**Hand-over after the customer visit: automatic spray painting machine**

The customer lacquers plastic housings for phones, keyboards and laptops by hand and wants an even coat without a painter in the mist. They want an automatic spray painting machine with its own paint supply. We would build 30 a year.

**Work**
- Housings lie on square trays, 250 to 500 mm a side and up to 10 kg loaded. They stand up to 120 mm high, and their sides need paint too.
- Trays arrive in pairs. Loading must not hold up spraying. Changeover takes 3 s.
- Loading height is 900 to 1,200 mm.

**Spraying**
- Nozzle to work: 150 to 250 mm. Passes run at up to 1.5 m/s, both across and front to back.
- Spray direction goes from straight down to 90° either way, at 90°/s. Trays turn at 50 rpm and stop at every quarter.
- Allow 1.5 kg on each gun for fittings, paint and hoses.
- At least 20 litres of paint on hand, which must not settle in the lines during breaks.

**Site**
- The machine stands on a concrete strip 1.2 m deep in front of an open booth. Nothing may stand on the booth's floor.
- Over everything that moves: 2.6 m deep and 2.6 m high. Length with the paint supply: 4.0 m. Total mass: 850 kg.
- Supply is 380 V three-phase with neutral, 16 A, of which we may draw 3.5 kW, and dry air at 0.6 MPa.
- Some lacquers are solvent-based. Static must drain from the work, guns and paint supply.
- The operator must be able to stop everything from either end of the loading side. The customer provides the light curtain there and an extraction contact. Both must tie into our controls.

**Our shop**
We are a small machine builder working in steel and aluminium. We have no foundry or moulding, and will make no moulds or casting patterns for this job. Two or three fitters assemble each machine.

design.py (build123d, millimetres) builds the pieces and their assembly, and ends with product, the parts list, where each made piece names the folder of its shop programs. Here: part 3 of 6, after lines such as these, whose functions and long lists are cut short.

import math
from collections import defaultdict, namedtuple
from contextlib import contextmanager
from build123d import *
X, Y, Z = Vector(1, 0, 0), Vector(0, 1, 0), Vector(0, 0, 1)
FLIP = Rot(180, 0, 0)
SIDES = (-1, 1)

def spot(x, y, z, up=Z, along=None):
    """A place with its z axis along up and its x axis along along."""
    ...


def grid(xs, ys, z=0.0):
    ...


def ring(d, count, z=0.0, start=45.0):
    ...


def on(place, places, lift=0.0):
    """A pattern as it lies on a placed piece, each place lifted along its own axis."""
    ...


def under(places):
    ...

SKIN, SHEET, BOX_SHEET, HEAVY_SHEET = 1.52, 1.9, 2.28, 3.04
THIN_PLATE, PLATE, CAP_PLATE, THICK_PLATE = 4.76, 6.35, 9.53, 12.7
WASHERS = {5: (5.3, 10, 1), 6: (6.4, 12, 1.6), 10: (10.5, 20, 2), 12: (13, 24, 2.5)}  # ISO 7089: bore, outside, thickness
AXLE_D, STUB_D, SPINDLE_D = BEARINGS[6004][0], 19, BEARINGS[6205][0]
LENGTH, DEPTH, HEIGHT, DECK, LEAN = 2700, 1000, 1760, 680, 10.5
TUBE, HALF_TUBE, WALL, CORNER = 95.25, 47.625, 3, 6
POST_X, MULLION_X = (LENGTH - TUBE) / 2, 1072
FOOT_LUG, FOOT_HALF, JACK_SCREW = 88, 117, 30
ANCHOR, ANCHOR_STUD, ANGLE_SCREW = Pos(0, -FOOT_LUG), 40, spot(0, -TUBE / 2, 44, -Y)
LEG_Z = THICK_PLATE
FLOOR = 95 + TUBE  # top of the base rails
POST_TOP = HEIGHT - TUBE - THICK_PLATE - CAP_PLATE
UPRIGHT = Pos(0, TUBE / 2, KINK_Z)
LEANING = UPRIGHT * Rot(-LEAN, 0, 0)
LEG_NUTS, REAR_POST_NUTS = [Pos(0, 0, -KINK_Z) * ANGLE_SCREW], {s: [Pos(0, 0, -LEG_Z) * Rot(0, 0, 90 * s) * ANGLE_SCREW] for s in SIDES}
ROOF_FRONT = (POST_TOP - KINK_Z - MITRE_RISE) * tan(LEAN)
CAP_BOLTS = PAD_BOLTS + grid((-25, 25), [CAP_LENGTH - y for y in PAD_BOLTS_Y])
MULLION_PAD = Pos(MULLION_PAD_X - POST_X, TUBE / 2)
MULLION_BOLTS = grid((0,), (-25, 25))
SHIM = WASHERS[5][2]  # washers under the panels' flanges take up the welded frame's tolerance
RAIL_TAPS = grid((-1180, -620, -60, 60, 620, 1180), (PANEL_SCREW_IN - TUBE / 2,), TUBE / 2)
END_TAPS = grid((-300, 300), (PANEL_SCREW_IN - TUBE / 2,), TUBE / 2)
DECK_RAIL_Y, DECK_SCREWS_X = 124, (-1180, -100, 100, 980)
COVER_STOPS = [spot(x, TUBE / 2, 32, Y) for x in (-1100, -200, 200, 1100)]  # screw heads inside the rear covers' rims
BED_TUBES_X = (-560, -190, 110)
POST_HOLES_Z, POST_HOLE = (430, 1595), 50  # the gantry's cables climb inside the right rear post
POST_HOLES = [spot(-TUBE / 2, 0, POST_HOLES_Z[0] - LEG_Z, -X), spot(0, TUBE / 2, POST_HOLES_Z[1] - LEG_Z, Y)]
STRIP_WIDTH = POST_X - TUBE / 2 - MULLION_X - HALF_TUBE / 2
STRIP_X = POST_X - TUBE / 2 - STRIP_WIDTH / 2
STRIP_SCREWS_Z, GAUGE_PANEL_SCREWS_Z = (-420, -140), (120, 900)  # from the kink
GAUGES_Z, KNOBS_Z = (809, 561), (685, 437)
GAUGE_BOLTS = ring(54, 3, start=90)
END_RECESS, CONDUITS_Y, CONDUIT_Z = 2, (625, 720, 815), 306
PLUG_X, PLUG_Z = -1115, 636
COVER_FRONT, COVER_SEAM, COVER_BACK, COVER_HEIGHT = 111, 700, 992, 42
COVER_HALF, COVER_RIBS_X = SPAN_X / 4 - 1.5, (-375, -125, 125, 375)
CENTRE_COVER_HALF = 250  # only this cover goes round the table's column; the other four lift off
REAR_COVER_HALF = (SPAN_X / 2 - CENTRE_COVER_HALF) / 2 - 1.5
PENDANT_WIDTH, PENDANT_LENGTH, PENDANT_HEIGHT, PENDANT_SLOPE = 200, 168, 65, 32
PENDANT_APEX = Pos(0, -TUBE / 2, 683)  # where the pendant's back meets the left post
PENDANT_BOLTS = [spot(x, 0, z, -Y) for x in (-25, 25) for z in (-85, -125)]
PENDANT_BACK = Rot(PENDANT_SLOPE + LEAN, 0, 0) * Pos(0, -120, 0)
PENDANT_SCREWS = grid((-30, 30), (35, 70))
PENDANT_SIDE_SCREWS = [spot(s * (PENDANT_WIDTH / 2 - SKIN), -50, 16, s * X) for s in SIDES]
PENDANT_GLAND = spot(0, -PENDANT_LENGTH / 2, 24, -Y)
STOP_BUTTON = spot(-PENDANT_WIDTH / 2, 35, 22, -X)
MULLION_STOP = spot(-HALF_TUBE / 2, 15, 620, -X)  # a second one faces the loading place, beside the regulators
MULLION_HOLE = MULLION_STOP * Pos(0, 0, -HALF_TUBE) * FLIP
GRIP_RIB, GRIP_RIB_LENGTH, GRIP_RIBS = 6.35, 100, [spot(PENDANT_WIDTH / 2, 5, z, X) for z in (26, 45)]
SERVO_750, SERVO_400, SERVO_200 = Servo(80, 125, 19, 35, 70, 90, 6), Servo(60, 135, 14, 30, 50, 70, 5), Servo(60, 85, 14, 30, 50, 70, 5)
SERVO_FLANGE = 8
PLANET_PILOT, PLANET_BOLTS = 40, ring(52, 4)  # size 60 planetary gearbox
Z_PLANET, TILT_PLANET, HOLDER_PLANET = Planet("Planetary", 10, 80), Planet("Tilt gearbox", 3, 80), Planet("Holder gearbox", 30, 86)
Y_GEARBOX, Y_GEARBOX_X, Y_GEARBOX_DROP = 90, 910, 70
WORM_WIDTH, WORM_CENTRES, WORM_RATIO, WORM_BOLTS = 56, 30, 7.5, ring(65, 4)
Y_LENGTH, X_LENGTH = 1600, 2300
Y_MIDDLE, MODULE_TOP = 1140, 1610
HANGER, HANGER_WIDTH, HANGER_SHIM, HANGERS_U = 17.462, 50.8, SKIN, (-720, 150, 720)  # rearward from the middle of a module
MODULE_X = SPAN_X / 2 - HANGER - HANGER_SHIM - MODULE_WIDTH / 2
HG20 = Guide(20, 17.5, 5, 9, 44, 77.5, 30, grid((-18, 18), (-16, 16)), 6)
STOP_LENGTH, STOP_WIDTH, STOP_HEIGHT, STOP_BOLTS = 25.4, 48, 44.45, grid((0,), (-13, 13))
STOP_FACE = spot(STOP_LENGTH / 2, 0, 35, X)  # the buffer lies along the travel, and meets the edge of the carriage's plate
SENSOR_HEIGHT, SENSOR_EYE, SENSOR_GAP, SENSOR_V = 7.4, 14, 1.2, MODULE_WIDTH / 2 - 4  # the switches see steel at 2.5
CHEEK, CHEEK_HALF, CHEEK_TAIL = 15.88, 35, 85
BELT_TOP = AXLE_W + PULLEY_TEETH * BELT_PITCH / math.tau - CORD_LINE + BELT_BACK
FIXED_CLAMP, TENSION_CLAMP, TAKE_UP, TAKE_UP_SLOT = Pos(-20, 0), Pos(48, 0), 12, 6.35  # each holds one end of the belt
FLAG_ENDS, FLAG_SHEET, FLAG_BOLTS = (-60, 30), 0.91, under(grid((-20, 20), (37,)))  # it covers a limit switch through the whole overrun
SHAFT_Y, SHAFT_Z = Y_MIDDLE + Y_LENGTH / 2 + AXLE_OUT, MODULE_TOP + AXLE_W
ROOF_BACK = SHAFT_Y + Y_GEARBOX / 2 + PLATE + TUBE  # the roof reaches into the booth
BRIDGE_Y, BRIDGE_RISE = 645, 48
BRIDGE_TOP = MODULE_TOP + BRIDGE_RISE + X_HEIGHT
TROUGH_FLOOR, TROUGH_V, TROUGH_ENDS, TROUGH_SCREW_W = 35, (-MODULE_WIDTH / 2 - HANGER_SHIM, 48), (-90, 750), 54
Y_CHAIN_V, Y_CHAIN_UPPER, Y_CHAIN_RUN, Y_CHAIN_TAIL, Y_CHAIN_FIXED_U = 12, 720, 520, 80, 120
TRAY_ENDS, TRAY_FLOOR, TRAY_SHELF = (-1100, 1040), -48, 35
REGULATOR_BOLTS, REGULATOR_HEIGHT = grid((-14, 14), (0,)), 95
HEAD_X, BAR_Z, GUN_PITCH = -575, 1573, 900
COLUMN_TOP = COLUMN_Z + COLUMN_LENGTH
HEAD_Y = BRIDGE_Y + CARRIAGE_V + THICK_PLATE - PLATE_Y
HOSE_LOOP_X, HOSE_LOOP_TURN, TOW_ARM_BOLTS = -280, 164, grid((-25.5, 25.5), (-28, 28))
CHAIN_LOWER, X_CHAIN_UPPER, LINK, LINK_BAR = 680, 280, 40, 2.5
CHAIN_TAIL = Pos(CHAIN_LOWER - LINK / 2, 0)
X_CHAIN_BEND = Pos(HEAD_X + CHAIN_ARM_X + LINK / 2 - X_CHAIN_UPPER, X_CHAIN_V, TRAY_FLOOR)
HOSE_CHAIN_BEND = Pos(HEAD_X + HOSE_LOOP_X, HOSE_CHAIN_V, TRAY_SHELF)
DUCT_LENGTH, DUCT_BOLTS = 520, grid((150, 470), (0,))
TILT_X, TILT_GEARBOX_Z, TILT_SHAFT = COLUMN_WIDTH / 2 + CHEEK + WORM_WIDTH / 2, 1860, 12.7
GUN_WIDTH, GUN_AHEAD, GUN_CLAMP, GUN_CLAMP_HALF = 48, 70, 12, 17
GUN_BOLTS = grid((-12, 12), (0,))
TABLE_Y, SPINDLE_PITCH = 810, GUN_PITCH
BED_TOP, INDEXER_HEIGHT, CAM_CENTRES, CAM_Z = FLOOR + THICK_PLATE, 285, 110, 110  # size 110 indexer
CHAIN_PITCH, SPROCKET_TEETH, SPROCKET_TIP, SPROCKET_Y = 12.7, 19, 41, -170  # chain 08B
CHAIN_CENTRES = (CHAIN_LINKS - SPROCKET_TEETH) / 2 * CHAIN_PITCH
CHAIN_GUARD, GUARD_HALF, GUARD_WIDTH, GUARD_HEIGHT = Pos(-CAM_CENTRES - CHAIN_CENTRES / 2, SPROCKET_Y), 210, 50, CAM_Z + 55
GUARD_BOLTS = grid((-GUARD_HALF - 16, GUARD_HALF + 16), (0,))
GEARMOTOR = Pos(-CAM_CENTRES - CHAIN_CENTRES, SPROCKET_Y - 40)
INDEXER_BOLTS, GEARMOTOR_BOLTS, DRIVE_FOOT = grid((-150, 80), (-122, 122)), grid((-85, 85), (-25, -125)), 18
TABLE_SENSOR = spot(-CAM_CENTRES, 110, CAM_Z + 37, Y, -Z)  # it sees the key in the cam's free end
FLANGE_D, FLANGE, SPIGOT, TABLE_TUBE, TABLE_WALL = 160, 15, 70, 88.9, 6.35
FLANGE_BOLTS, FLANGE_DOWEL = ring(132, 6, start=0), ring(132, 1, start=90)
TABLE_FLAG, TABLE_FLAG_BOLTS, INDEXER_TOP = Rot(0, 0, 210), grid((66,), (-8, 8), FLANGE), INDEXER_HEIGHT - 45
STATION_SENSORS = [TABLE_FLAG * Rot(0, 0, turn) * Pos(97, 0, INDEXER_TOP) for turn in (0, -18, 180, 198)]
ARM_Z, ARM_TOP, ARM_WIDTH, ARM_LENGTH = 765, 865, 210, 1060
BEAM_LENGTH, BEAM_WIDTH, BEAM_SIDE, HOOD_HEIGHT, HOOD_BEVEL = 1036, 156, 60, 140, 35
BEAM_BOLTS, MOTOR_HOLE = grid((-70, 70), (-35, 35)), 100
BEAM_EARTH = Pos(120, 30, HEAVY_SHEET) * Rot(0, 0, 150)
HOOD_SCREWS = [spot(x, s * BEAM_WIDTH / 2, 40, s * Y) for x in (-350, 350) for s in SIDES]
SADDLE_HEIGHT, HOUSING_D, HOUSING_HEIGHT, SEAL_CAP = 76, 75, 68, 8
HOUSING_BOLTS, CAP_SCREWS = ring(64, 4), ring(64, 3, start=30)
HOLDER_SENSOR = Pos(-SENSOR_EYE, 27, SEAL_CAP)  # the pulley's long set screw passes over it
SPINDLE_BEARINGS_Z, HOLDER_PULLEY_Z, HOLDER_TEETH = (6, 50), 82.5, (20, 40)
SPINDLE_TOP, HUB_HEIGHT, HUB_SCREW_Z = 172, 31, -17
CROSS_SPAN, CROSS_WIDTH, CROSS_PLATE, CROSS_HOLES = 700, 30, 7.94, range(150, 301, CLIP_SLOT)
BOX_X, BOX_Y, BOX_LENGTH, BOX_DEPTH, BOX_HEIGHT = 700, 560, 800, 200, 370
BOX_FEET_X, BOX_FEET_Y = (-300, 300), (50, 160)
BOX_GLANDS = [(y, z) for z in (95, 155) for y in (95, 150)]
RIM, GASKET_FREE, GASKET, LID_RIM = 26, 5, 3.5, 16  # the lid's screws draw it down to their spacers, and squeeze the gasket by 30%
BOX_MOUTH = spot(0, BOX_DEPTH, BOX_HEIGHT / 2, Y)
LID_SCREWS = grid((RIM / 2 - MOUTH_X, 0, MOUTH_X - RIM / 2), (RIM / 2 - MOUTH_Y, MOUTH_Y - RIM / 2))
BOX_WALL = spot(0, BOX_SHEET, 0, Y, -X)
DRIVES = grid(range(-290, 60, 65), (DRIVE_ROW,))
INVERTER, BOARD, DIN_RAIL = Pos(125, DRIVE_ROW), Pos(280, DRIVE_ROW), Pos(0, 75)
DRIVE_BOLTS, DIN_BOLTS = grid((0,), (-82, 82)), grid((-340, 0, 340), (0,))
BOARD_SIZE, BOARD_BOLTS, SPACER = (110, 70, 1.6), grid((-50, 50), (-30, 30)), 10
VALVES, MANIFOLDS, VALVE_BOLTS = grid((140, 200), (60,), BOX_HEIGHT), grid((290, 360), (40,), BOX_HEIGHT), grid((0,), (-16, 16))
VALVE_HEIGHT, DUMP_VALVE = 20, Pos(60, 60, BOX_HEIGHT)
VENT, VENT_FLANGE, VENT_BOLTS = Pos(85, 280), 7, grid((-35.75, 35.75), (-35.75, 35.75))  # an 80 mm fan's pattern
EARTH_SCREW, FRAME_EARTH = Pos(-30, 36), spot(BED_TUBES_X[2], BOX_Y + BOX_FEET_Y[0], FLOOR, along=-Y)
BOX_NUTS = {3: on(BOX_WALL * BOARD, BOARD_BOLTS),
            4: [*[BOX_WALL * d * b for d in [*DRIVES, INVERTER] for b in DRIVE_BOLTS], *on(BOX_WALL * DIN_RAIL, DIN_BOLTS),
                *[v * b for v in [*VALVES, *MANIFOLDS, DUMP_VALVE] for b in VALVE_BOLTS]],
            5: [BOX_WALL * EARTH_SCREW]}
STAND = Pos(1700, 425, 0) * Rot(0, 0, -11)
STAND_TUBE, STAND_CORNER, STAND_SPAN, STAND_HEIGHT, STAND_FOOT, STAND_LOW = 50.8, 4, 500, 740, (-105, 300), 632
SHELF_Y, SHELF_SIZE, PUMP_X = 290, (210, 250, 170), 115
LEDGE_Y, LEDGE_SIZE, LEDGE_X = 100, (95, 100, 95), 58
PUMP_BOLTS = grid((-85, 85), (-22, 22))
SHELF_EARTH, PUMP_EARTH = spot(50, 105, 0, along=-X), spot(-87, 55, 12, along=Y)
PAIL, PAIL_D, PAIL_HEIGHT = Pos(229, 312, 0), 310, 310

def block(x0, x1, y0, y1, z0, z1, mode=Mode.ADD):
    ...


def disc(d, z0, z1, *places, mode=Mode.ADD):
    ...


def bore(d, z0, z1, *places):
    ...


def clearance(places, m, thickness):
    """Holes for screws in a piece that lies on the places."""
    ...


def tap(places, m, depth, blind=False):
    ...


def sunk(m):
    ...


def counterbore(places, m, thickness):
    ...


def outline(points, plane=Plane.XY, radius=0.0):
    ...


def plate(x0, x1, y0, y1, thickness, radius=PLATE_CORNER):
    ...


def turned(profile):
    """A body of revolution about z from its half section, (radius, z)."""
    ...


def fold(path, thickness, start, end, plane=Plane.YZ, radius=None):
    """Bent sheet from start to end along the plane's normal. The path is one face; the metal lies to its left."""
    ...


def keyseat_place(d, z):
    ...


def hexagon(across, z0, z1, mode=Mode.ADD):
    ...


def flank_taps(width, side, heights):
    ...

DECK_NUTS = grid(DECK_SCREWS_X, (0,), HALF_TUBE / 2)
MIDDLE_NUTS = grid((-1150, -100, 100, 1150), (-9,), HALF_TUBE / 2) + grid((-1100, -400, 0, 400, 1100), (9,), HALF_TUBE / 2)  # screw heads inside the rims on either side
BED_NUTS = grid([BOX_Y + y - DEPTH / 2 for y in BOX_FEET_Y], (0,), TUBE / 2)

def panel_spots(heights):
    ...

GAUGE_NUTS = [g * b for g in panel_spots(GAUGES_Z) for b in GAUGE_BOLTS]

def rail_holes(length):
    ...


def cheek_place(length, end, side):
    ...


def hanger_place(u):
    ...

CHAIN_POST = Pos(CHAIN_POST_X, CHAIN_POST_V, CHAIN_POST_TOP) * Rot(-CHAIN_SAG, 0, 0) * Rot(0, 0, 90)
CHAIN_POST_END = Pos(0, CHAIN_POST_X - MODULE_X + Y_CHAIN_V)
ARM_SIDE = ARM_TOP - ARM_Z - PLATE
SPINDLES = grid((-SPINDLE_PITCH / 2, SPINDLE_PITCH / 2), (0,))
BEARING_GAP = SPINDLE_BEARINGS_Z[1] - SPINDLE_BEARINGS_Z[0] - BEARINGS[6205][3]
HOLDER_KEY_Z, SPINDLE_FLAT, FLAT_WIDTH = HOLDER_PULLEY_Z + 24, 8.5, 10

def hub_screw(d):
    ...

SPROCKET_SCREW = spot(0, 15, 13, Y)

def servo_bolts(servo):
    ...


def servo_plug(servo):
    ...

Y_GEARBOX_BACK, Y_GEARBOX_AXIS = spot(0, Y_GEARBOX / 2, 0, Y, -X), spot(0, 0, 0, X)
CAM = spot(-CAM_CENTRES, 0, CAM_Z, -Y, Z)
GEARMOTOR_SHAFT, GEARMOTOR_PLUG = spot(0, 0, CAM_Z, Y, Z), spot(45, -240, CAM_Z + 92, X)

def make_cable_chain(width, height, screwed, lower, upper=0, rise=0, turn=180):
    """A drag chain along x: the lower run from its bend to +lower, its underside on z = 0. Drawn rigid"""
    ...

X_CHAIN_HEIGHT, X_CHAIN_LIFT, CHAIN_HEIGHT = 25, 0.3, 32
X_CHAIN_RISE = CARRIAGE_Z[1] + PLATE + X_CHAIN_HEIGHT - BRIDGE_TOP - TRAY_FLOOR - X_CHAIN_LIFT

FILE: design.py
HOSE_CHAIN_WIDTH, HOSE_CHAIN_RISE = 76, COLUMN_TOP - BRIDGE_TOP - TRAY_SHELF


def make_y_chain(length):
    return make_cable_chain(64, CHAIN_HEIGHT, [Pos(LINK / 2, 0)], length)


def make_x_chain():
    head = Pos(X_CHAIN_UPPER - LINK / 2, 0, X_CHAIN_RISE - X_CHAIN_HEIGHT)
    return make_cable_chain(54, X_CHAIN_HEIGHT, [CHAIN_TAIL, head], CHAIN_LOWER, X_CHAIN_UPPER, X_CHAIN_RISE)


def make_hose_chain():  # its bend closes to R102 as the column goes down
    return make_cable_chain(HOSE_CHAIN_WIDTH, CHAIN_HEIGHT, [CHAIN_TAIL], CHAIN_LOWER, 0, HOSE_CHAIN_RISE, HOSE_LOOP_TURN)


def make_hose_chain_end():
    return make_cable_chain(HOSE_CHAIN_WIDTH, CHAIN_HEIGHT, [Pos(LINK / 2, 0)], LINK)


def make_hose_duct():
    with BuildPart() as p:
        block(0, DUCT_LENGTH, -20, 20, 0, 25)
        block(0, DUCT_LENGTH, -18.5, 18.5, 1.5, 23.5, Mode.SUBTRACT)
        with Locations(*grid(range(10, DUCT_LENGTH, 14), (-19,), 13)):
            Box(6, 4, 15, mode=Mode.SUBTRACT)
        clearance(DUCT_BOLTS, 4, 2)
        bore(10, 20, 25, *DUCT_BOLTS)
    return p.part


def make_sensor():
    with BuildPart() as p:
        block(-5, SENSOR_EYE + 4, -4, 4, 0, SENSOR_HEIGHT)
        counterbore([Pos()], 3, SENSOR_HEIGHT)
    return p.part


def make_gland(m, hole):
    with BuildPart() as p:
        turned([(0, -11), (m / 2, -11), (m / 2, 0), (m / 2 + 1, 0), (m / 2 + 1, 0.6 * m), (hole / 2 + 1.5, 0.75 * m), (0, 0.75 * m)])
        hexagon(m + 4, 0, 5)
        bore(hole, -11, m)
    return p.part


def make_grommet():
    r = POST_HOLE / 2
    with BuildPart() as p:
        turned([(r - 2.5, 2), (r + 3, 2), (r + 3, 0), (r, 0), (r, -WALL), (r + 0.8, -WALL), (r - 1, -WALL - 3), (r - 2.5, -WALL - 3)])
    return p.part


PLUG_OUTLET = spot(0, -48, 36, -Y)


def make_pendant_plug():
    with BuildPart() as p:
        disc(20, -12, 44)
        disc(28, 0, 4)
        disc(25, 12, 24)
        disc(16, -56, 0, PLUG_OUTLET)
    return p.part


PANEL_CLIPS = [Rot(0, 0, turn) * Pos(57.8, 0, -SKIN) for turn in (90, 270)]


def make_panel_clip():
    with BuildPart() as p:
        extrude(outline([(-3, -14), (8, -14), (8, 0), (2, 0), (0, -2), (0, -10), (-3, -10)], Plane.XZ), 6, both=True)
    return p.part


def make_touch_panel():
    with BuildPart() as p:
        plate(-76, 76, -65, 65, 5, 4)
        block(-68.8, 68.8, -57.8, 57.8, -26, 0)
        block(-57, 57, -43, 43, 4, 5, Mode.SUBTRACT)
        block(-60, 60, -46, 46, 3, 4, Mode.SUBTRACT)
        with Locations(*PANEL_CLIPS):
            block(-3, 0, -6, 6, -14, -10, Mode.SUBTRACT)
    return p.part


def make_touch_glass():
    with BuildPart() as p:
        block(-60, 60, -46, 46, 3, 4)
    return p.part


def make_stop_button():
    with BuildPart() as p:
        turned([(0, -30), (10, -30), (10, -14), (11, -14), (11, 0), (14.5, 0), (14.5, 6), (9, 6), (9, 13), (20, 13), (20, 19), (13, 23), (0, 23)])
    return p.part


def make_drive(width):
    with BuildPart() as p:
        block(-width / 2, width / 2, -88, 88, 0, 3)
        block(-width / 2, width / 2, -74, 74, 0, 130)
        for y in (-45, 0, 45):
            block(-10, 10, y - 15, y + 15, 130, 140)
        clearance(DRIVE_BOLTS, 4, 3)
    return p.part


def make_din_rail():  # EN 60715, 35 x 7.5
    with BuildPart() as p:
        fold([(-17.5, 6.5), (-13.5, 6.5), (-13.5, 0), (13.5, 0), (13.5, 6.5), (17.5, 6.5)], 1, -370, 370, radius=0.5)
        clearance(DIN_BOLTS, 4, 1)
    return p.part


def make_din_unit(width, height, depth):
    with BuildPart() as p:
        block(-width / 2, width / 2, -height / 2, height / 2, 3, depth - 12)
        block(-width / 2, width / 2, -22, 22, 3, depth)
        block(-width, width, -17.5, 17.5, 6.5, 7.5, Mode.SUBTRACT)
        block(-width, width, -15.5, 15.5, 0, 7.5, Mode.SUBTRACT)
    return p.part


BLOWER_INLET, BLOWER_LEAD = spot(-75, 0, 32, -X), spot(0, 38, 25, Y)


def vent(depth):
    plate(-41, 41, -41, 41, VENT_FLANGE, 4)
    disc(78, 0, depth)
    bore(74, 0, depth - 2)
    clearance(VENT_BOLTS, 4, VENT_FLANGE)


def make_purge_blower():
    with BuildPart() as p:
        disc(36, -42, 0, BLOWER_INLET)
        vent(56)
        bore(32, -46, 0, BLOWER_INLET)
    return p.part


def make_outlet_filter():
    with BuildPart() as p:
        vent(16)
        with Locations(*grid(range(-24, 25, 8), (0,), 16)):
            Box(5, 48, 6, mode=Mode.SUBTRACT)
    return p.part


LOCK_WASHER, LUG, LUG_BARREL = 0.6, 1, spot(20, 0, 2.8, X)


def make_lock_washer():
    with BuildPart() as p:
        disc(10, 0, LOCK_WASHER)
        bore(5.3, 0, LOCK_WASHER)
        bore(1.6, 0, LOCK_WASHER, *ring(9.6, 10, start=18))
    return p.part


def make_earth_lug():
    with BuildPart() as p:
        disc(10, 0, LUG)
        block(0, 14, -2, 2, 0, LUG)
        disc(5, -9, 0, LUG_BARREL)
        bore(5.3, 0, LUG)
    return p.part


def make_earthing_brush():
    with BuildPart() as p:
        hexagon(10, 0, 8)
        disc(6, -6, 0)
        disc(3, -HEAVY_SHEET - SPINDLE_BEARINGS_Z[0], 0)
    return p.part


def make_board_spacer():
    with BuildPart() as p:
        hexagon(5.5, 0, SPACER)
        disc(3, -6, 0)
        bore(3, SPACER - 8, SPACER)
    return p.part


# ================================================================ bought: air and paint
def make_trigger_valve():
    with BuildPart() as p:
        block(-11, 11, -32, 32, 0, VALVE_HEIGHT)
        block(-11, 11, 32, 75, 0, 45)
        clearance(VALVE_BOLTS, 4, VALVE_HEIGHT)
    return p.part


MANIFOLD_INLET, MANIFOLD_OUTLETS = spot(0, -42, 11, -Y), grid((0,), (0, 29), VALVE_HEIGHT + 12)


def make_air_manifold():
    with BuildPart() as p:
        block(-11, 11, -30, 38, 0, VALVE_HEIGHT)
        disc(14, -13, 0, MANIFOLD_INLET, *MANIFOLD_OUTLETS)
        clearance(VALVE_BOLTS, 4, VALVE_HEIGHT)
    return p.part


DUMP_INLET, DUMP_OUTLETS = spot(0, -44, 11, -Y), grid((20, -20), (-16, 16), VALVE_HEIGHT + 12)


def make_dump_valve():  # without current it shuts off the shop's air and vents the pump, the agitator and the guns
    with BuildPart() as p:
        block(-30, 30, -32, 32, 0, VALVE_HEIGHT)
        block(-11, 11, 32, 75, 0, 45)
        disc(15, -13, 0, DUMP_INLET, *DUMP_OUTLETS)
        disc(16, 0, 35, spot(-30, 0, 10, -X))
        clearance(VALVE_BOLTS, 4, VALVE_HEIGHT)
    return p.part


def make_panel_gauge():
    with BuildPart() as p:
        turned([(0, -38), (5, -38), (5, -24), (21, -24), (21, 0), (32, 0), (32, 2), (23, 2), (22, 8), (18, 8), (18, 4), (19, 4), (19, 3), (0, 3)])
        clearance(GAUGE_BOLTS, 3, 2)
    return p.part


def make_dial():
    with BuildPart() as p:
        disc(38, 0, 1)
        with PolarLocations(15, 11, -45, 297):
            Box(4, 0.8, 2.6, align=(Align.CENTER, Align.CENTER, Align.MIN), mode=Mode.SUBTRACT)
        extrude(outline([(-4, -2), (-2, -4), (10, 10)]), 2, dir=Z)
    return p.part


AIR_PORTS, G_QUARTER = [spot(s * 25, 0, -30, s * X) for s in SIDES], 13.157  # ISO 228 G1/4


def make_air_regulator():
    with BuildPart() as p:
        block(-25, 25, -25, 25, -55, 0)
        disc(42, 0, 12)
        disc(39, 12, 50)
        bore(3, 22, 50, *ring(40, 12))
        bore(G_QUARTER, -11, 0, *AIR_PORTS)
    return p.part


PAINT_PORTS = [Pos(s * (GUN_WIDTH / 2 + 7), -6, -44) * Rot(55, 0, 0) * Pos(0, 0, 12) for s in SIDES]
GUN_PORTS = [Pos(-16, 16, 26), Pos(16, 16, 26), *PAINT_PORTS]  # atomising air, trigger air, paint in, paint on
GUN_TAPS = [spot(s * GUN_WIDTH / 2, 0, 0, s * X) * b for s in SIDES for b in GUN_BOLTS]


def make_gun_body():
    with BuildPart() as p:
        block(-GUN_WIDTH / 2, GUN_WIDTH / 2, -GUN_WIDTH / 2, GUN_WIDTH / 2, -66, 12)
        chamfer(p.edges(), 2.5)
        disc(12, -GUN_WIDTH / 2 - 13, GUN_WIDTH / 2 + 13, spot(0, -6, -44, X))
        disc(10, -15, 0, *GUN_PORTS)
        disc(12, 0, 16, spot(0, -GUN_WIDTH / 2, -44, -Y))
        tap(GUN_TAPS, 5, 12)
    return p.part


def make_gun_air_cap():
    with BuildPart() as p:
        turned([(0, -66), (14, -66), (14, -70), (18, -70), (18, -82), (13, -85), (3, -85), (1.5, -88), (0, -88)])
        for s in SIDES:
            extrude(outline([(s * 6, -84), (s * 14, -84), (s * 13, -95), (s * 9, -95)], Plane.XZ), 4, both=True)
        bore(1.3, -88, -80)
    return p.part


def make_gun_knob():
    with BuildPart() as p:
        turned([(0, 12), (16, 12), (16, 38), (11, 42), (11, 48), (13, 48), (13, 62), (0, 62)])
    return p.part


def make_bridge_regulator():
    across = spot(0, 0, REGULATOR_HEIGHT, -Y)
    with BuildPart() as p:
        disc(40, 0, REGULATOR_HEIGHT - 26)
        disc(66, -22, 6, across)
        disc(46, 6, 34, across)
        disc(34, 34, 56, across)
        disc(16, 56, 84, across)
        disc(8, 6, 11, *on(across, ring(56, 6, start=0)))
        tap(under(REGULATOR_BOLTS), 5, 12)
    return p.part


FLUID_GAUGE, FLUID_OUTLET = Pos(-32, -58, 80), spot(70, 14, 42, Vector(2, 0, 1).normalized(), Y)


def make_fluid_regulator():
    with BuildPart() as p:
        turned([(0, 0), (24, 0), (24, 36), (52, 44), (52, 60), (28, 62), (15, 112), (5, 114), (5, 142), (0, 142)])
        disc(7, -32, 32, spot(0, 0, 136, X))
        disc(10, 58, 68, *ring(86, 6, start=0))
        disc(14, 0, 62, spot(0, 0, 24, X))
        disc(12, -66, 0, FLUID_OUTLET)
        disc(12, 0, 66, Rot(0, 0, 241) * spot(0, 0, 24, X))
        disc(16, -64, 0, FLUID_GAUGE)
        tap([FLUID_GAUGE], 10, 10)
        tap(under(REGULATOR_BOLTS), 5, 12)
    return p.part


STEM_DIAL = spot(0, -8, 44, -Y)


def make_stem_gauge():
    with BuildPart() as p:
        disc(48, -20, 5, STEM_DIAL)
        bore(38, 0, 1, STEM_DIAL)
        bore(36, 0, 5, STEM_DIAL)
        disc(10, -8, 22)
        hexagon(14, 0, 10)
    return p.part


PUMP_AXIS = spot(0, 0, 105, -Y)
PUMP_GAUGES = [Pos(20, -108, 150), Pos(25, 0, 240)]
FILTER_BOWL, PUMP_KNOBS = spot(64, -88, 178, Vector(3, 0, 2).normalized(), Y), [spot(50, 0, 222, X), spot(88, 60, 205, Vector(2, 0, 1).normalized(), Y)]


def make_paint_pump():
    with BuildPart() as p:
        plate(-98, 98, -70, 70, 6, 10)
        disc(96, -40, 40, PUMP_AXIS)
        for s in SIDES:
            chamber = spot(0, 0, 105, s * Y)
            disc(146, 34, 58, chamber)
            disc(104, 58, 72, chamber)
            disc(12, 58, 66, *on(chamber, ring(126, 6, start=0)))
            disc(28, 0, 196, Pos(0, s * 54))
        for z in (20, 188):
            disc(24, -78, 78, spot(0, 0, z, Y))
        block(-22, 22, -22, 22, 140, 204)
        clearance(PUMP_BOLTS, 6, 6)
        disc(14, -12, 0, PUMP_EARTH)
        tap([PUMP_EARTH], 5, 9)
    return p.part


def make_pump_filter():
    with BuildPart() as p:
        block(-5, 48, -132, -72, 105, 150)
        chamfer(p.edges().filter_by(Axis.Y), 6)
        disc(40, 45, 110, Pos(20, -108))
        disc(18, 20, 110, spot(20, -108, 128, Vector(2, 0, -1).normalized(), Y))
        block(0, 50, -22, 22, 204, 240)
        disc(10, 143, 228, Pos(40, -78))
        disc(14, 15, 85, spot(40, 0, 222, -Y))
        disc(20, -30, 0, FILTER_BOWL)
        disc(44, 0, 75, FILTER_BOWL)
        bore(5, 14, 75, *on(FILTER_BOWL, ring(46, 10)))
        disc(24, -22, 0, PUMP_KNOBS[1])
        disc(12, 0, 62, spot(42, 14, 212, Vector(36, 46, -12).normalized(), Vector(46, -36, 0).normalized()))
        tap(PUMP_GAUGES, 10, 10)
    return p.part


def make_pump_knob():
    with BuildPart() as p:
        turned([(0, 0), (17, 0), (17, 14), (20, 16), (20, 66), (0, 66)])
        bore(4, 24, 66, *ring(40, 10, start=18))
    return p.part


PAIL_EARTH, AGITATOR_EARTH = spot(-PAIL_D / 2 - 10, 0, PAIL_HEIGHT - 45, -X, Z), spot(-36, 10, 105, -X, Z)


def make_pail():
    r, h = PAIL_D / 2, PAIL_HEIGHT
    with BuildPart() as p:
        turned([(0, 0), (r - 6, 0), (r, 6), (r, h - 3), (r + 5, h - 3), (r + 5, h), (r - 1, h), (r - 1, 6.5), (r - 6.5, 1), (0, 1)])
        for s in SIDES:
            with Locations(Rot(0, 0, 70 + 90 * s) * Pos(r + 8, 0, h - 35)):
                Box(34, 90, 7)
                Box(20, 76, 7, mode=Mode.SUBTRACT)
        disc(14, -10.5, 0, PAIL_EARTH)
        tap([PAIL_EARTH], 5, 9)
        bore(PAIL_D - 2, 10, h)
    return p.part


AGITATOR, SUCTION, RETURN, LID_SHEET = Pos(-40, 0), Pos(-105, 45), Pos(-78, -68), 1.2


def make_pail_lid():
    """The fixed half, and the filling flap standing open, with its rim and its handle."""
    r, flap = PAIL_D / 2 + 5, spot(30, 0, -45, X)
    with BuildPart() as p:
        disc(2 * r, 0, LID_SHEET)
        block(30, r, -r, r, 0, 2, Mode.SUBTRACT)
        with BuildSketch(Plane(flap)):
            Circle(r - 2)
            Circle(r - 2 - LID_SHEET, mode=Mode.SUBTRACT)
        extrude(amount=18)
        disc(2 * r - 4, -LID_SHEET, 0, flap)
        block(2, 30, -35, 35, 82, 88)
        block(8, 30 - LID_SHEET, -29, 29, 82, 88, Mode.SUBTRACT)
        split(bisect_by=Plane.XY, keep=Keep.TOP)
        bore(20, 0, 2, AGITATOR, SUCTION)
        bore(10, 0, 2, RETURN)
    return p.part


def make_return_valve():  # it sets the back pressure at the guns, and opens wide to flush the line
    with BuildPart() as p:
        turned([(2, -200), (5, -200), (5, 0), (7, 0), (7, 34), (4, 34), (4, 46), (2, 46)])
        hexagon(17, 0, 9)
        disc(5, 4, 32, spot(0, 0, 24, Y))
        disc(16, 26, 34, spot(0, 0, 24, Y))
        bore(4, 0, 9)
    return p.part


def make_agitator():
    with BuildPart() as p:
        turned([(0, -280), (45, -280), (45, -278), (5, -278), (5, 0), (36, 0), (36, 8), (20, 12), (20, 90), (0, 90)])
        block(-36, 36, -36, 36, 90, 175)
        fillet(p.edges().filter_by(Axis.Y).group_by(Axis.Z)[-1], 22)
        disc(46, 30, 95, spot(0, 0, 140, Y))
        disc(16, 30, 100, spot(0, 0, 110, -Y))
        disc(50, 30, 40, spot(0, 0, 146, -Y))
        disc(7, 40, 43, *on(spot(0, 0, 146, -Y), ring(38, 4)))
        tap([AGITATOR_EARTH], 5, 9)
    return p.part


def make_agitator_lever():
    with BuildPart() as p:
        disc(8, 0, 6)
        disc(22, 6, 10)
        block(0, 55, -7, 7, 6, 10)
    return p.part


# ================================================================ assembly: places, bodies, joins and order
PLACES, BODIES, JOINS, ORDER, NAMED = defaultdict(list), defaultdict(list), [], [], {}
BENCH = [ORDER]
MODULES = {s: spot(s * MODULE_X, Y_MIDDLE, MODULE_TOP, along=s * Y) for s in SIDES}
BRIDGE, HEAD, TABLE = Pos(0, BRIDGE_Y, BRIDGE_TOP), Pos(HEAD_X, HEAD_Y, 0), Pos(0, TABLE_Y, 0)
BED, BOX = TABLE * Pos(0, 0, BED_TOP), Pos(BOX_X, BOX_Y, FLOOR)
BEAMS = {name: TABLE * Rot(0, 0, turn) * Pos(0, -SPINDLE_PITCH / 2, ARM_TOP) for name, turn in (("front", 0), ("rear", 180))}
PENDANT_BRACKET = Pos(-POST_X, 0, 0) * LEANING * PENDANT_APEX
PENDANT, GAUGE_PANEL, MULLION = PENDANT_BRACKET * PENDANT_BACK, Pos(STRIP_X, 0, 0) * LEANING, Pos(MULLION_X, 0, 0) * LEANING
PLUG = spot(PLUG_X, 0, PLUG_Z, -Y)
CONDUITS = [spot(LENGTH / 2 - END_RECESS, y, CONDUIT_Z, X) for y in CONDUITS_Y]
GLANDS = {s: [BOX * spot(s * (BOX_LENGTH / 2 + BOX_SHEET), y, z, s * X) for y, z in BOX_GLANDS] for s in SIDES}
VENTS = [BOX * spot(s * (BOX_LENGTH / 2 + BOX_SHEET), VENT.position.X, VENT.position.Y, s * X) for s in SIDES]
Y_DRIVE = Pos(Y_GEARBOX_X, SHAFT_Y, SHAFT_Z)
X_DRIVE = BRIDGE * cheek_place(X_LENGTH, 1, -1) * Pos(0, 0, CHEEK) * FLIP
TILT_DRIVE = HEAD * spot(TILT_X, -WORM_CENTRES, TILT_GEARBOX_Z, -Z, -X)
HOLDER_DRIVE = Pos(0, 0, HEAVY_SHEET + SADDLE_HEIGHT)
GUN_AXIS = HEAD * spot(0, 0, BAR_Z, X, Z)
GUNS = [HEAD * Pos(s * GUN_PITCH / 2, -GUN_AHEAD, BAR_Z) for s in SIDES]
Y_CHAIN_FIXED = MODULES[1] * Pos(Y_CHAIN_FIXED_U - LINK / 2, Y_CHAIN_V, TROUGH_FLOOR)
Y_CHAIN_MOVING = BRIDGE * CHAIN_POST * CHAIN_POST_END * Pos(-LINK / 2, 0, 0)
TOW_ARM = HEAD * Pos(0, 0, COLUMN_TOP)
X_CHAIN, HOSE_CHAIN = BRIDGE * X_CHAIN_BEND * Pos(0, 0, X_CHAIN_LIFT), BRIDGE * HOSE_CHAIN_BEND
SHELF, LEDGE = STAND * Pos(STAND_TUBE / 2, SHELF_Y, STAND_HEIGHT - 6), STAND * Pos(STAND_TUBE / 2, LEDGE_Y, STAND_LOW - 6)
PUMP, FLUID_REGULATOR = SHELF * Pos(PUMP_X, 0), LEDGE * Pos(LEDGE_X, 0)
PAIL_PLACE, PAIL_LID = STAND * PAIL * Rot(0, 0, -75), STAND * PAIL * Pos(0, 0, PAIL_HEIGHT) * Rot(0, 0, -5)
STIRRER, RETURN_VALVE = on(PAIL_LID, (AGITATOR, RETURN), LID_SHEET)
STAND_EARTHS = [SHELF * SHELF_EARTH, PUMP * PUMP_EARTH, STIRRER * AGITATOR_EARTH, PAIL_PLACE * PAIL_EARTH]
REGULATOR_EARTH = FLUID_REGULATOR * REGULATOR_BOLTS[1] * spot(0, 0, -HEAVY_SHEET, -Z)

DIN_UNITS = {"Breaker": (-296, 72, 82, 74), "Contactor": (-235, 45, 78, 88), "Second contactor": (-187, 45, 78, 88), "Safety relay": (-145, 23, 100, 112),
             "Power supply": (-95, 63, 124, 112), "Curtain terminals": (-37, 40, 56, 50),
             "Terminal strip": (70, 100, 56, 50), "Controller": (230, 180, 90, 84)}  # place on the rail, width, height, depth


def toward(place, way=Z):
    return Plane(place).from_local_coords(way) - place.position


def copy(piece, place, body):
    PLACES[piece].append(place)
    name = f"{piece}-{len(PLACES[piece])}"
    BODIES[body].append(name)
    return name


def step(names, way, travel, then=()):
    """The way out from its place: along way by travel, then by any further moves."""
    way = [round(v, 6) for v in way]
    BENCH[-1].append({"put": names, "path": [[travel * v for v in way], *map(list, then)]} if then else {"put": names, "from": way, "travel": travel})


def join(kind, name, *others):
    JOINS.extend([name, other, kind] for other in others)


def fit(piece, place, body="frame", way=None, travel=60, then=(), **joins):
    """One copy in a step of its own. It comes along its own z axis unless a way is given."""
    name = copy(piece, place, body)
    step([name], toward(place) if way is None else way, travel, then)
    for kind, others in joins.items():
        join(kind, name, *others)
    return name


def fit_unit(parts, way, travel=60, then=()):
    names = [copy(*part) for part in parts]
    step(names, way, travel, then)
    return names


def thread_in(piece, place, body):
    BENCH[-1].append({"put": [name := copy(piece, place, body)], "in_place": "threaded"})
    return name


def fit_all(piece, places, body, travel, then=()):
    """One step for each direction that the copies come from."""
    steps = defaultdict(list)
    for place in places:
        steps[tuple(round(v, 6) for v in toward(place))].append(copy(piece, place, body))
    for way, names in steps.items():
        step(names, way, travel, then)
    return [name for names in steps.values() for name in names]


def screws(size, places, body="frame", kind="Cap", then=()):
    fit_all(f"{kind} screw {size}", places, body, int(size.partition("x")[2]) + 8, then)


def clinch(m, sheet, places, thickness, body="frame"):
    """Clinch nuts behind the places."""
    join("press", sheet, *fit_all(f"Clinch nut M{m}", under(on(Pos(), places, -thickness)), body, 8))


def rivet(piece, number, holes):
    """Rivet nuts in that copy of a tube."""
    for nut in fit_all("Rivet nut M5", on(PLACES[piece][number - 1], holes), "frame", 20):
        join("stake", nut, f"{piece}-{number}")


def shimmed_buttons(places, inward, then):
    step([copy("Washer M5", place, "frame") for place in places], inward, 120, then)
    buttons("M5x12", on(Pos(), places, SHIM + SKIN), then=[120 * inward, *then])


def fit_earth(place, size, body="frame", then=()):
    fit("Lock washer", place, body, travel=20, then=then)
    fit("Earth lug", place * Pos(0, 0, LOCK_WASHER), body, travel=20, then=then)
    buttons(size, [place * Pos(0, 0, LOCK_WASHER + LUG)], body, then)


def buttons(size, places, body="frame", then=()):
    screws(size, places, body, "Button", then)


@contextmanager
def aside(name, way=Z, travel=100, then=()):
    """What is fitted inside is built on the bench, then put in as one."""
    BENCH.append([])
    yield
    steps = BENCH.pop()
    BENCH[-1].append({"group": name, "steps": steps})
    step(["@" + name], way, travel, then)


def fit_sensors(places, body, piece="Sensor"):
    for place in places:
        fit(piece, place, body, travel=12)
    screws("M3x10", on(Pos(), places, SENSOR_HEIGHT - sunk(3)), body)


def fit_flag(carriage, body):
    clamp = carriage * FIXED_CLAMP * Pos(0, 0, BELT_TOP)
    fit("Limit flag", clamp * Pos(0, 0, -FLAG_SHEET), body, -Z, 110)
    buttons("M3x6", on(clamp, FLAG_BOLTS, FLAG_SHEET), body)


def fit_stops(buffer, places, body):
    names = []
    for place in places:
        with aside(f"stop {len(PLACES['Stop block']) + 1}", toward(place)):
            fit("Stop block", place, body)
            names.append(fit(buffer, place * STOP_FACE, body))
        screws("M8x55", on(place, STOP_BOLTS, STOP_HEIGHT), body)
    return names


def fit_through(piece, nut, place, wall, behind=14, then=()):
    """A gland, plug or button through sheet, with its nut behind."""
    fit(piece, place, travel=35)
    fit(nut, place * Pos(0, 0, -wall) * FLIP, travel=behind, then=then)


def fit_bearing(number, place, shaft, turning, fixed, way):
    inner, outer = fit_unit([(f"Bearing {number} inner ring", place, turning), (f"Bearing {number} outer ring", place, fixed)], way, 130)
    join("press", inner, shaft)
    return outer


def fit_servo(axis, watts, servo, place, body):
    case, rotor = fit_unit([(f"Servo {watts} W", place, body), (f"Servo {watts} W rotor", place, f"{axis} rotor")], -toward(place), 40)
    screws(f"M{servo.screw}x20", on(place, under(servo_bolts(servo)), SERVO_FLANGE), body)
    NAMED[f"{axis} motor"], NAMED[f"{axis} plug"] = [case, rotor], place * servo_plug(servo)


def fit_geared_servo(axis, watts, servo, planet, place, body, turning, grip):
    """A size 60 gearbox against a wall of that grip, and its servo."""
    back = place * Pos(0, 0, -planet.length)
    parts = [(f"{planet.name} case", place, body), (f"{planet.name} input", back, f"{axis} rotor"), (f"{planet.name} output", place, turning)]
    _, hub, output = fit_unit(parts, -toward(place), 40)
    screws("M5x12", on(place, PLANET_BOLTS, grip), body)
    fit_servo(axis, watts, servo, back, body)
    NAMED[f"{axis} gearbox"] = [hub, output]
    return output


def weld_base():
    """Tube and plate are MIG welded, and the seams on the outer faces ground flush; sheet and stainless steel are TIG welded."""
    feet = [fit("Foot plate", spot(s * POST_X, y, 0, along=along)) for s in SIDES for y, along in ((TUBE / 2, X), (DEPTH - TUBE / 2, s * Y))]
    legs = [fit(name, Pos(s * POST_X, 0, 0) * UPRIGHT, weld=[foot]) for s, name, foot in zip(SIDES, ("Left leg", "Right leg"), feet[::2])]
    rear = [fit(name, Pos(s * POST_X, DEPTH - TUBE / 2, LEG_Z), weld=[foot]) for s, name, foot in zip(SIDES, ("Rear post", "Cable post"), feet[1::2])]
    front_rail = fit("Long rail", Pos(0, TUBE / 2, FLOOR - TUBE / 2), way=-Y, travel=110, weld=legs)
    rear_rail = fit("Long rail", spot(0, DEPTH - TUBE / 2, FLOOR - TUBE / 2, Y), travel=110, weld=rear)
    fit("Long rail", spot(0, DEPTH - TUBE / 2, DECK - TUBE / 2, Y, -X), travel=110, weld=rear)
    ends = [fit("End rail", spot(s * POST_X, DEPTH / 2, z, k * Z, k * s * Y), way=s * X, travel=110, weld=posts)
            for s, *posts in zip(SIDES, legs, rear) for z, k in ((FLOOR - TUBE / 2, 1), (DECK - TUBE / 2, -1))]
    bed = [fit("Bed tube", spot(x, DEPTH / 2, FLOOR - TUBE / 2, along=Y), travel=110, weld=[front_rail, rear_rail])
           for x in (*BED_TUBES_X, *[BOX_X + x for x in BOX_FEET_X])]
    fit("Bed plate", TABLE * Pos(0, 0, FLOOR), weld=[*bed[:3], rear_rail])
    fit("Deck rail", Pos(0, DECK_RAIL_Y, DECK - SKIN - HALF_TUBE / 2), weld=ends[1::2])
    fit("Middle rail", Pos(0, COVER_SEAM, DECK - HALF_TUBE / 2), weld=ends[1::2])
    mullion = fit("Lower mullion", Pos(MULLION_X, 0, 0) * UPRIGHT, weld=[front_rail])
    posts = [fit(name, Pos(x, 0, 0) * LEANING, weld=[below])
             for name, x, below in zip(("Left post", "Right post", "Upper mullion"), (-POST_X, POST_X, MULLION_X), (*legs, mullion))]
    fit("Left cap plate", Pos(-POST_X, ROOF_FRONT, POST_TOP), weld=[posts[0], rear[0]])
    fit("Right cap plate", Pos(POST_X, ROOF_FRONT, POST_TOP), weld=[*posts[1:], rear[1]])


def fit_rivet_nuts():
    for piece, width, side, heights in (("Right leg", TUBE, -1, STRIP_SCREWS_Z), ("Lower mullion", HALF_TUBE, 1, STRIP_SCREWS_Z),
                                        ("Right post", TUBE, -1, GAUGE_PANEL_SCREWS_Z), ("Upper mullion", HALF_TUBE, 1, GAUGE_PANEL_SCREWS_Z)):
        rivet(piece, 1, flank_taps(width, side, heights))
    rivet("Left post", 1, on(PENDANT_APEX, PENDANT_BOLTS))
    for piece, holes in (("Deck rail", DECK_NUTS), ("Middle rail", MIDDLE_NUTS), ("Left leg", LEG_NUTS), ("Right leg", LEG_NUTS),
                         ("Rear post", REAR_POST_NUTS[-1]), ("Cable post", REAR_POST_NUTS[1])):
        rivet(piece, 1, holes)
    for piece, patterns in (("Long rail", (RAIL_TAPS[:-1], RAIL_TAPS, RAIL_TAPS + COVER_STOPS)), ("End rail", [END_TAPS] * 4),
                            ("Bed tube", ([], [], BED_NUTS[:1], BED_NUTS, BED_NUTS))):
        for number, holes in enumerate(patterns, 1):
            rivet(piece, number, holes)


def fit_roof():
    z, middle, pad_z = HEIGHT - TUBE / 2, (ROOF_FRONT + ROOF_BACK) / 2, POST_TOP + CAP_PLATE
    with aside("roof", travel=200):
        front = fit("Roof beam", Pos(0, ROOF_FRONT + TUBE / 2, z))
        sides = [fit("Roof side", spot(s * POST_X, middle, z, along=s * Y), travel=110, weld=[front]) for s in SIDES]
        back = fit("Roof beam", spot(0, ROOF_BACK - TUBE / 2, z, along=-X), travel=110, weld=sides)
        for s, side in zip(SIDES, sides):
            fit("Roof pad", Pos(s * POST_X, ROOF_FRONT, pad_z), way=-Z, weld=[side])
            fit("Roof pad", spot(s * POST_X, DEPTH, pad_z, along=-X), way=-Z, weld=[side])
            for u in HANGERS_U:
                fit("Hanger", MODULES[s] * hanger_place(s * u) * Pos(0, 0, HANGER_SHIM), way=-s * X, weld=[side])
        fit("Mullion pad", Pos(POST_X, ROOF_FRONT, pad_z) * MULLION_PAD, way=-Z, weld=[front])
        fit("Gearbox hanger", Y_DRIVE * Y_GEARBOX_BACK, way=-Y, weld=[back])
    bolts = [Pos(s * POST_X, 0) * b for s in SIDES for b in CAP_BOLTS] + on(Pos(POST_X, 0) * MULLION_PAD, MULLION_BOLTS)
    screws("M10x20", under(on(Pos(0, ROOF_FRONT, POST_TOP), bolts)))


def fit_feet():
    for k, foot in enumerate(PLACES["Foot plate"], 1):
        with aside(f"jack {k}", Z, 30, [80 * toward(foot, X)]):
            fit("Jack screw", foot * Pos(0, FOOT_LUG, JACK_SCREW))
            fit("Foot nut", foot * Pos(0, FOOT_LUG, THICK_PLATE), way=-Z)
        seat = foot * ANCHOR * Pos(0, 0, THICK_PLATE + THIN_PLATE)
        fit("Anchor angle", foot, way=toward(foot, -Y), travel=80)
        screws("M5x16", on(foot, [ANGLE_SCREW], THIN_PLATE))
        fit("Floor anchor", foot * ANCHOR, travel=100)
        fit("Washer M12", seat)
        fit("Foot nut", seat * Pos(0, 0, WASHERS[12][2]))


def fit_enclosure():
    wall = BOX * BOX_WALL
    with aside("enclosure", Z, 5, [500 * Y]):
        body = fit("Enclosure body", BOX)
        ends = [fit("Enclosure end", BOX * spot(s * (BOX_LENGTH + BOX_SHEET) / 2 - BOX_SHEET / 2, 0, 0, X), way=s * X, weld=[body]) for s in SIDES]
        for m, places in BOX_NUTS.items():
            clinch(m, body, on(BOX, places), BOX_SHEET)
        for end, flange in zip(ends, VENTS):
            clinch(4, end, on(flange, VENT_BOLTS), BOX_SHEET)
        fit("Enclosure rim", BOX * BOX_MOUTH, weld=[body, *ends])
    screws("M5x12", on(BOX, grid(BOX_FEET_X, BOX_FEET_Y), BOX_SHEET), then=[60 * Z, 450 * Y])
    for gland in GLANDS[-1] + GLANDS[1]:
        fit_through("Gland M32", "Gland nut M32", gland, BOX_SHEET, 40, [400 * Y])
    with aside("DIN rail", Y, 20, [30 * Z, 450 * Y]):
        rail = fit("DIN rail", wall * DIN_RAIL)
        for piece, (x, *_) in DIN_UNITS.items():
            fit(piece.removeprefix("Second ").capitalize(), wall * DIN_RAIL * Pos(x, 0), way=-X, travel=750, clamp=[rail])
    buttons("M4x8", on(wall * DIN_RAIL, DIN_BOLTS, 1))
    for piece, place in [*(("Servo drive", d) for d in DRIVES), ("Inverter", INVERTER)]:
        fit(piece, wall * place, travel=450)
    buttons("M4x8", [b for d in [*DRIVES, INVERTER] for b in on(wall * d, DRIVE_BOLTS, 3)])
    for place in on(wall * BOARD, BOARD_BOLTS):
        fit("Board spacer", place)
    fit("Output board", wall * BOARD * Pos(0, 0, SPACER))
    buttons("M3x6", on(wall * BOARD, BOARD_BOLTS, SPACER + BOARD_SIZE[2]))
    fit_earth(wall * EARTH_SCREW, "M5x8", then=[300 * Y])
    fit_earth(FRAME_EARTH, "M5x12", then=[550 * Z])
    for piece, flange in zip(("Outlet filter", "Purge blower"), VENTS):
        fit(piece, flange)
        screws("M4x12", on(flange, VENT_BOLTS, VENT_FLANGE))
    seat = BOX * BOX_MOUTH * Pos(0, 0, THIN_PLATE)
    fit("Lid gasket", seat)
    fit_all("Lid spacer", on(seat, LID_SCREWS), "frame", 20)
    fit("Enclosure lid", seat * Pos(0, 0, GASKET + LID_RIM) * FLIP, way=Y)
    screws("M5x12", on(seat, LID_SCREWS, GASKET + SKIN))
    for piece, places in (("Trigger valve", VALVES), ("Air manifold", MANIFOLDS), ("Dump valve", [DUMP_VALVE])):
        for place in on(BOX, places):
            fit(piece, place, travel=15, then=[-150 * Y, 300 * Z])
            screws("M4x25", on(place, VALVE_BOLTS, VALVE_HEIGHT))


def fit_table_drive():
    top = BED * Pos(0, 0, INDEXER_HEIGHT)
    _, cam, output = fit_unit([("Indexer case", BED, "frame"), ("Indexer cam", BED * CAM, "cam"), ("Indexer output", top, "table")], Z, 20, [500 * Y])
    screws("M10x30", on(BED, INDEXER_BOLTS, DRIVE_FOOT), then=[280 * Z, 500 * Y])
    fit_sensors([BED * TABLE_SENSOR], "frame", "Cam sensor")
    fit_sensors(on(BED, STATION_SENSORS), "frame")
    shaft = BED * GEARMOTOR * GEARMOTOR_SHAFT
    NAMED["table motor"] = fit_unit([("Gearmotor", BED * GEARMOTOR, "frame"), ("Gearmotor shaft", shaft, "gearmotor")], Z)
    screws("M10x45", on(BED * GEARMOTOR, GEARMOTOR_BOLTS, DRIVE_FOOT))
    for piece, below in (("Washer M10", THICK_PLATE), ("Nut M10", THICK_PLATE + WASHERS[10][2])):
        fit_all(piece, on(BED * GEARMOTOR, under(GEARMOTOR_BOLTS), below), "frame", 30)
    NAMED["indexer"], NAMED["sprockets"] = [cam, output], []
    for place, body in ((shaft * Pos(0, 0, 40), "gearmotor"), (BED * CAM * Pos(0, 0, -SPROCKET_Y), "cam")):
        NAMED["sprockets"].append(fit("Sprocket", place, body))
        screws("M5x8", on(place, [SPROCKET_SCREW], 8), body, "Set")
    thread_in("Roller chain", BED * spot(-CAM_CENTRES - CHAIN_CENTRES, SPROCKET_Y, CAM_Z, Y), "frame")
    with aside("chain guard", travel=550):
        guard = fit("Chain guard", BED * CHAIN_GUARD)
        for s in SIDES:
            fit("Guard side", BED * CHAIN_GUARD * spot(0, s * (GUARD_WIDTH / 2 + SHEET), 0, -s * Y, s * X), way=s * Y, weld=[guard])
    screws("M6x12", on(BED * CHAIN_GUARD, GUARD_BOLTS, SHEET), then=[550 * Z])
    fit("Dowel", top * FLANGE_DOWEL[0] * Pos(0, 0, -12), "table", press=[output])


def fit_panels():
    fit_through("Stop button", "Button nut", MULLION * MULLION_STOP, WALL, 60)
    fit("Grommet", MULLION * MULLION_HOLE, snap=["Upper mullion-1"])
    strip = Pos(STRIP_X, 0, 0) * UPRIGHT
    for piece, place, heights, nuts in (("Lower strip", strip, STRIP_SCREWS_Z, []), ("Gauge panel", GAUGE_PANEL, GAUGE_PANEL_SCREWS_Z, GAUGE_NUTS)):
        with aside(piece.lower(), -Y):
            clinch(3, fit(piece, place), on(place, nuts), SKIN)
        shimmed_buttons([place * t * FLIP for s in SIDES for t in flank_taps(STRIP_WIDTH, s, heights)], Y, [-400 * X])
    for gauge in on(GAUGE_PANEL, panel_spots(GAUGES_Z)):
        fit_unit([("Panel gauge", gauge, "frame"), ("Panel gauge dial", gauge * Pos(0, 0, 3), "frame")], toward(gauge))
        buttons("M3x6", on(gauge, GAUGE_BOLTS, 2))
    for knob in on(GAUGE_PANEL, panel_spots(KNOBS_Z)):
        fit("Air regulator", knob * Pos(0, 0, -SKIN), way=-toward(knob))
        fit("Regulator nut", knob)
    with aside("front panel", -Y, 160):
        fit("Front panel", Pos(0, 0, FLOOR))
        fit_through("Pendant plug", "Gland nut M20", PLUG, SKIN)
    buttons("M5x12", on(PLACES["Long rail"][0], RAIL_TAPS[:-1], SKIN), then=[150 * Y, 550 * Z])
    screws("M5x12", grid(DECK_SCREWS_X, (DECK_RAIL_Y,), DECK) + on(PLACES["Long rail"][2], COVER_STOPS) + on(PLACES["Middle rail"][0], MIDDLE_NUTS))
    for s, piece, conduits, rails in zip(SIDES, ("Left panel", "Right panel"), ([], CONDUITS), (PLACES["End rail"][:2], PLACES["End rail"][2:])):
        with aside(piece.lower(), s * X):
            fit(piece, spot(s * (LENGTH / 2 - END_RECESS), DEPTH / 2, FLOOR, along=s * Y))
            for conduit in conduits:
                fit_through("Gland M50", "Gland nut M50", conduit, SKIN)
        shimmed_buttons([rail * t for rail in rails for t in END_TAPS], -s * X, [550 * Z])
    for hole in on(PLACES["Cable post"][0], POST_HOLES):
        fit("Grommet", hole, snap=["Cable post-1"])
    with aside("centre cover"):
        cover = fit("Centre cover", Pos(0, 0, DECK), rests=["Middle rail-1", "Long rail-3"])
        fit("Deck collar", TABLE * Pos(0, 0, DECK + COVER_HEIGHT), weld=[cover])


def fit_deck_covers():
    """With the table in place the left cover is lifted and drawn out to the front; the right one slides over and follows it."""
    for s, across in ((1, [-500 * X]), (-1, [])):
        fit("Rear cover", Pos(s * (CENTRE_COVER_HALF + REAR_COVER_HALF + 1), 0, DECK), travel=8, then=[DEPTH * Y], rests=["Middle rail-1", "Long rail-3"])
        place = Pos(s * (COVER_HALF + 1), 0, DECK)
        with aside(f"deck cover {len(PLACES['Deck cover']) + 1}", Z, 8, [*across, -800 * Y]):
            cover = fit("Deck cover", place, rests=["Front panel-1", "Middle rail-1"])
            for x in COVER_RIBS_X:
                fit("Deck rib", place * spot(x - SHEET / 2, 0, 0, X), way=-Z, weld=[cover])


def fit_pendant():
    fit("Pendant bracket", PENDANT_BRACKET, way=-Y)
    screws("M5x16", on(PENDANT_BRACKET, PENDANT_BOLTS, THIN_PLATE))
    with aside("pendant back", toward(PENDANT), 40):
        clinch(4, fit("Pendant back", PENDANT), on(PENDANT, PENDANT_SIDE_SCREWS), HEAVY_SHEET)
    buttons("M4x8", on(PENDANT, PENDANT_SCREWS, HEAVY_SHEET))
    with aside("pendant", toward(PENDANT), 40):
        top = PENDANT * Pos(0, 0, PENDANT_HEIGHT)
        case = fit("Pendant case", PENDANT)
        for rib in on(PENDANT, GRIP_RIBS):
            fit("Grip rib", rib, weld=[case])
        fit_through("Gland M20", "Gland nut M20", PENDANT * PENDANT_GLAND, SKIN)
        fit_through("Stop button", "Button nut", PENDANT * STOP_BUTTON, SKIN, 32)
        panel, _ = fit_unit([("Touch panel", top, "frame"), ("Touch glass", top, "frame")], toward(PENDANT))
        for clip in on(top, PANEL_CLIPS):
            fit("Panel clip", clip, way=toward(clip, X), travel=4, then=[30 * toward(clip, Y), -70 * toward(clip)], clamp=[panel])
    buttons("M4x8", on(PENDANT, PENDANT_SIDE_SCREWS, SKIN))


def fit_spindle(place, body):
    """One holder spindle in its housing, with its pulley."""
    cap = place * Pos(0, 0, HOUSING_HEIGHT)
    with aside(f"{body} cartridge"):
        fit("Spindle housing", place, "table")
        with aside(f"{body} spindle"):
            spindle = fit("Holder spindle", place, body)
            lower, upper = (place * Pos(0, 0, z) for z in SPINDLE_BEARINGS_Z)
            fit_bearing(6205, lower, spindle, body, "table", -Z)
            fit("Bearing spacer", upper * Pos(0, 0, -BEARING_GAP), "table", travel=160)
            fit_bearing(6205, upper, spindle, body, "table", Z)
        with aside(f"{body} cap", travel=120):
            lid = fit("Spindle cap", cap, "table")
            fit("Lip seal", cap * Pos(0, 0, SEAL_CAP - 9), "table", -Z, press=[lid])
        screws("M4x16", on(cap, CAP_SCREWS, SEAL_CAP), "table")
        if body.endswith("1"):
            fit_sensors([cap * HOLDER_SENSOR], "table")
        fit("Key 6", place * keyseat_place(AXLE_D, HOLDER_KEY_Z), body)
        pulley = fit("Spindle pulley", place * Pos(0, 0, HOLDER_PULLEY_Z), body, travel=110)
        screws("M4x20", on(place * Pos(0, 0, HOLDER_PULLEY_Z), [hub_screw(20)], 20), body, "Set")  # it stands proud as the home switch's target
    screws("M5x12", on(place, under(HOUSING_BOLTS), HEAVY_SHEET), "table")
    fit("Earthing brush", place * Pos(0, 0, -HEAVY_SHEET) * FLIP, "table", travel=20)
    return pulley


def fit_cross(place, body):
    with aside(f"{body} cross"):
        hub = fit("Holder hub", place, body)
        fit("Holder cross", place, body, weld=[hub])
    screws("M5x8", [place * spot(SPINDLE_FLAT + 8, 0, HUB_SCREW_Z, X)], body, "Set")
    clips = [place * hole * Rot(0, 0, 180) for hole in ring(2 * CROSS_HOLES[-1], 4, CROSS_PLATE, 0)]
    fit_all("Work clip", clips, body, 20)
    fit_all("Washer M5", on(Pos(), clips, SHEET), body, 30)
    screws("M5x10", on(Pos(), clips, SHEET + WASHERS[5][2]), body)


def fit_table():
    arm, pad, foot = TABLE * Pos(0, 0, ARM_Z), TABLE * Pos(0, 0, ARM_Z - THICK_PLATE), BED * Pos(0, 0, INDEXER_HEIGHT)
    with aside("centre arm", travel=300):
        channel = fit("Arm channel", arm, "table")
        disc_name = fit("Arm pad", pad, "table", -Z, weld=[channel])
        ends = [fit("Arm end", arm * spot(0, s * (ARM_LENGTH / 2 - HEAVY_SHEET), 0, s * Y, -s * X), "table", weld=[channel]) for s in SIDES]
        fit("Arm top", arm * Pos(0, 0, ARM_SIDE), "table", weld=[channel, *ends])
        fit("Dowel", pad * FLIP * FLANGE_DOWEL[0] * Pos(0, 0, -12), "table", press=[disc_name])
        with aside("table column", -Z):
            flange = fit("Table flange", foot, "table")
            column = fit("Table tube", foot * Pos(0, 0, FLANGE - 3), "table", weld=[flange])
            fit("Table flange", pad * FLIP, "table", Z, weld=[column])
        for bolt in on(pad * FLIP, FLANGE_BOLTS, FLANGE):
            screws("M8x25", [bolt], "table", then=[100 * toward(bolt, X)])
    for bolt in on(foot, FLANGE_BOLTS, FLANGE):
        screws("M8x25", [bolt], "table", then=[60 * toward(bolt, X), 400 * Y])
    fit("Table flag", foot * TABLE_FLAG, "table", travel=30, then=[-200 * X, 500 * Y])
    screws("M5x12", on(foot * TABLE_FLAG, TABLE_FLAG_BOLTS, SHEET), "table", then=[-200 * X, 500 * Y])
    for name, beam in BEAMS.items():
        floor, turning = beam * Pos(0, 0, HEAVY_SHEET), f"{name} pulley"
        with aside(f"{name} beam", travel=120):
            clinch(5, fit("Beam channel", beam, "table"), on(beam, [*HOOD_SCREWS, BEAM_EARTH]), HEAVY_SHEET, "table")
            fit_earth(beam * BEAM_EARTH, "M5x8", "table")
            NAMED[f"{name} pulleys"] = [fit_spindle(floor * s, f"{name} holder {k}") for k, s in enumerate(SPINDLES, 1)]
        with aside(f"{name} holder drive", travel=120):
            fit("Motor saddle", floor, "table")
            fit_geared_servo(name, 200, SERVO_200, HOLDER_PLANET, beam * HOLDER_DRIVE, "table", turning, HEAVY_SHEET)
            NAMED[turning] = fit("Motor pulley", floor * Pos(0, 0, HOLDER_PULLEY_Z), turning)
            screws("M4x6", on(floor * Pos(0, 0, HOLDER_PULLEY_Z), [hub_screw(14)], 6), turning, "Set")
        screws("M6x16", on(floor, BEAM_BOLTS, HEAVY_SHEET), "table")
        NAMED[f"{name} belts"] = [thread_in("Holder belt", floor * spot(0, 0, HOLDER_PULLEY_Z + 26 + 8.5 * s, along=s * X), "table") for s in SIDES]
        with aside(f"{name} hood", travel=190):
            hood = fit("Beam hood", beam, "table")
            for s in SIDES:
                fit("Hood end", beam * spot(s * BEAM_LENGTH / 2, 0, 0, s * X, s * Y), "table", weld=[hood])
        buttons("M5x8", on(beam, HOOD_SCREWS, SKIN), "table")
        for k, s in enumerate(SPINDLES, 1):
            fit_cross(floor * s * Pos(0, 0, SPINDLE_TOP), f"{name} holder {k}")


def fit_rail(piece, guide, length, place, body):
    fit(piece, place, body)
    screws("M5x20" if guide is HG20 else "M4x16", on(place, rail_holes(length), guide.seat), body)
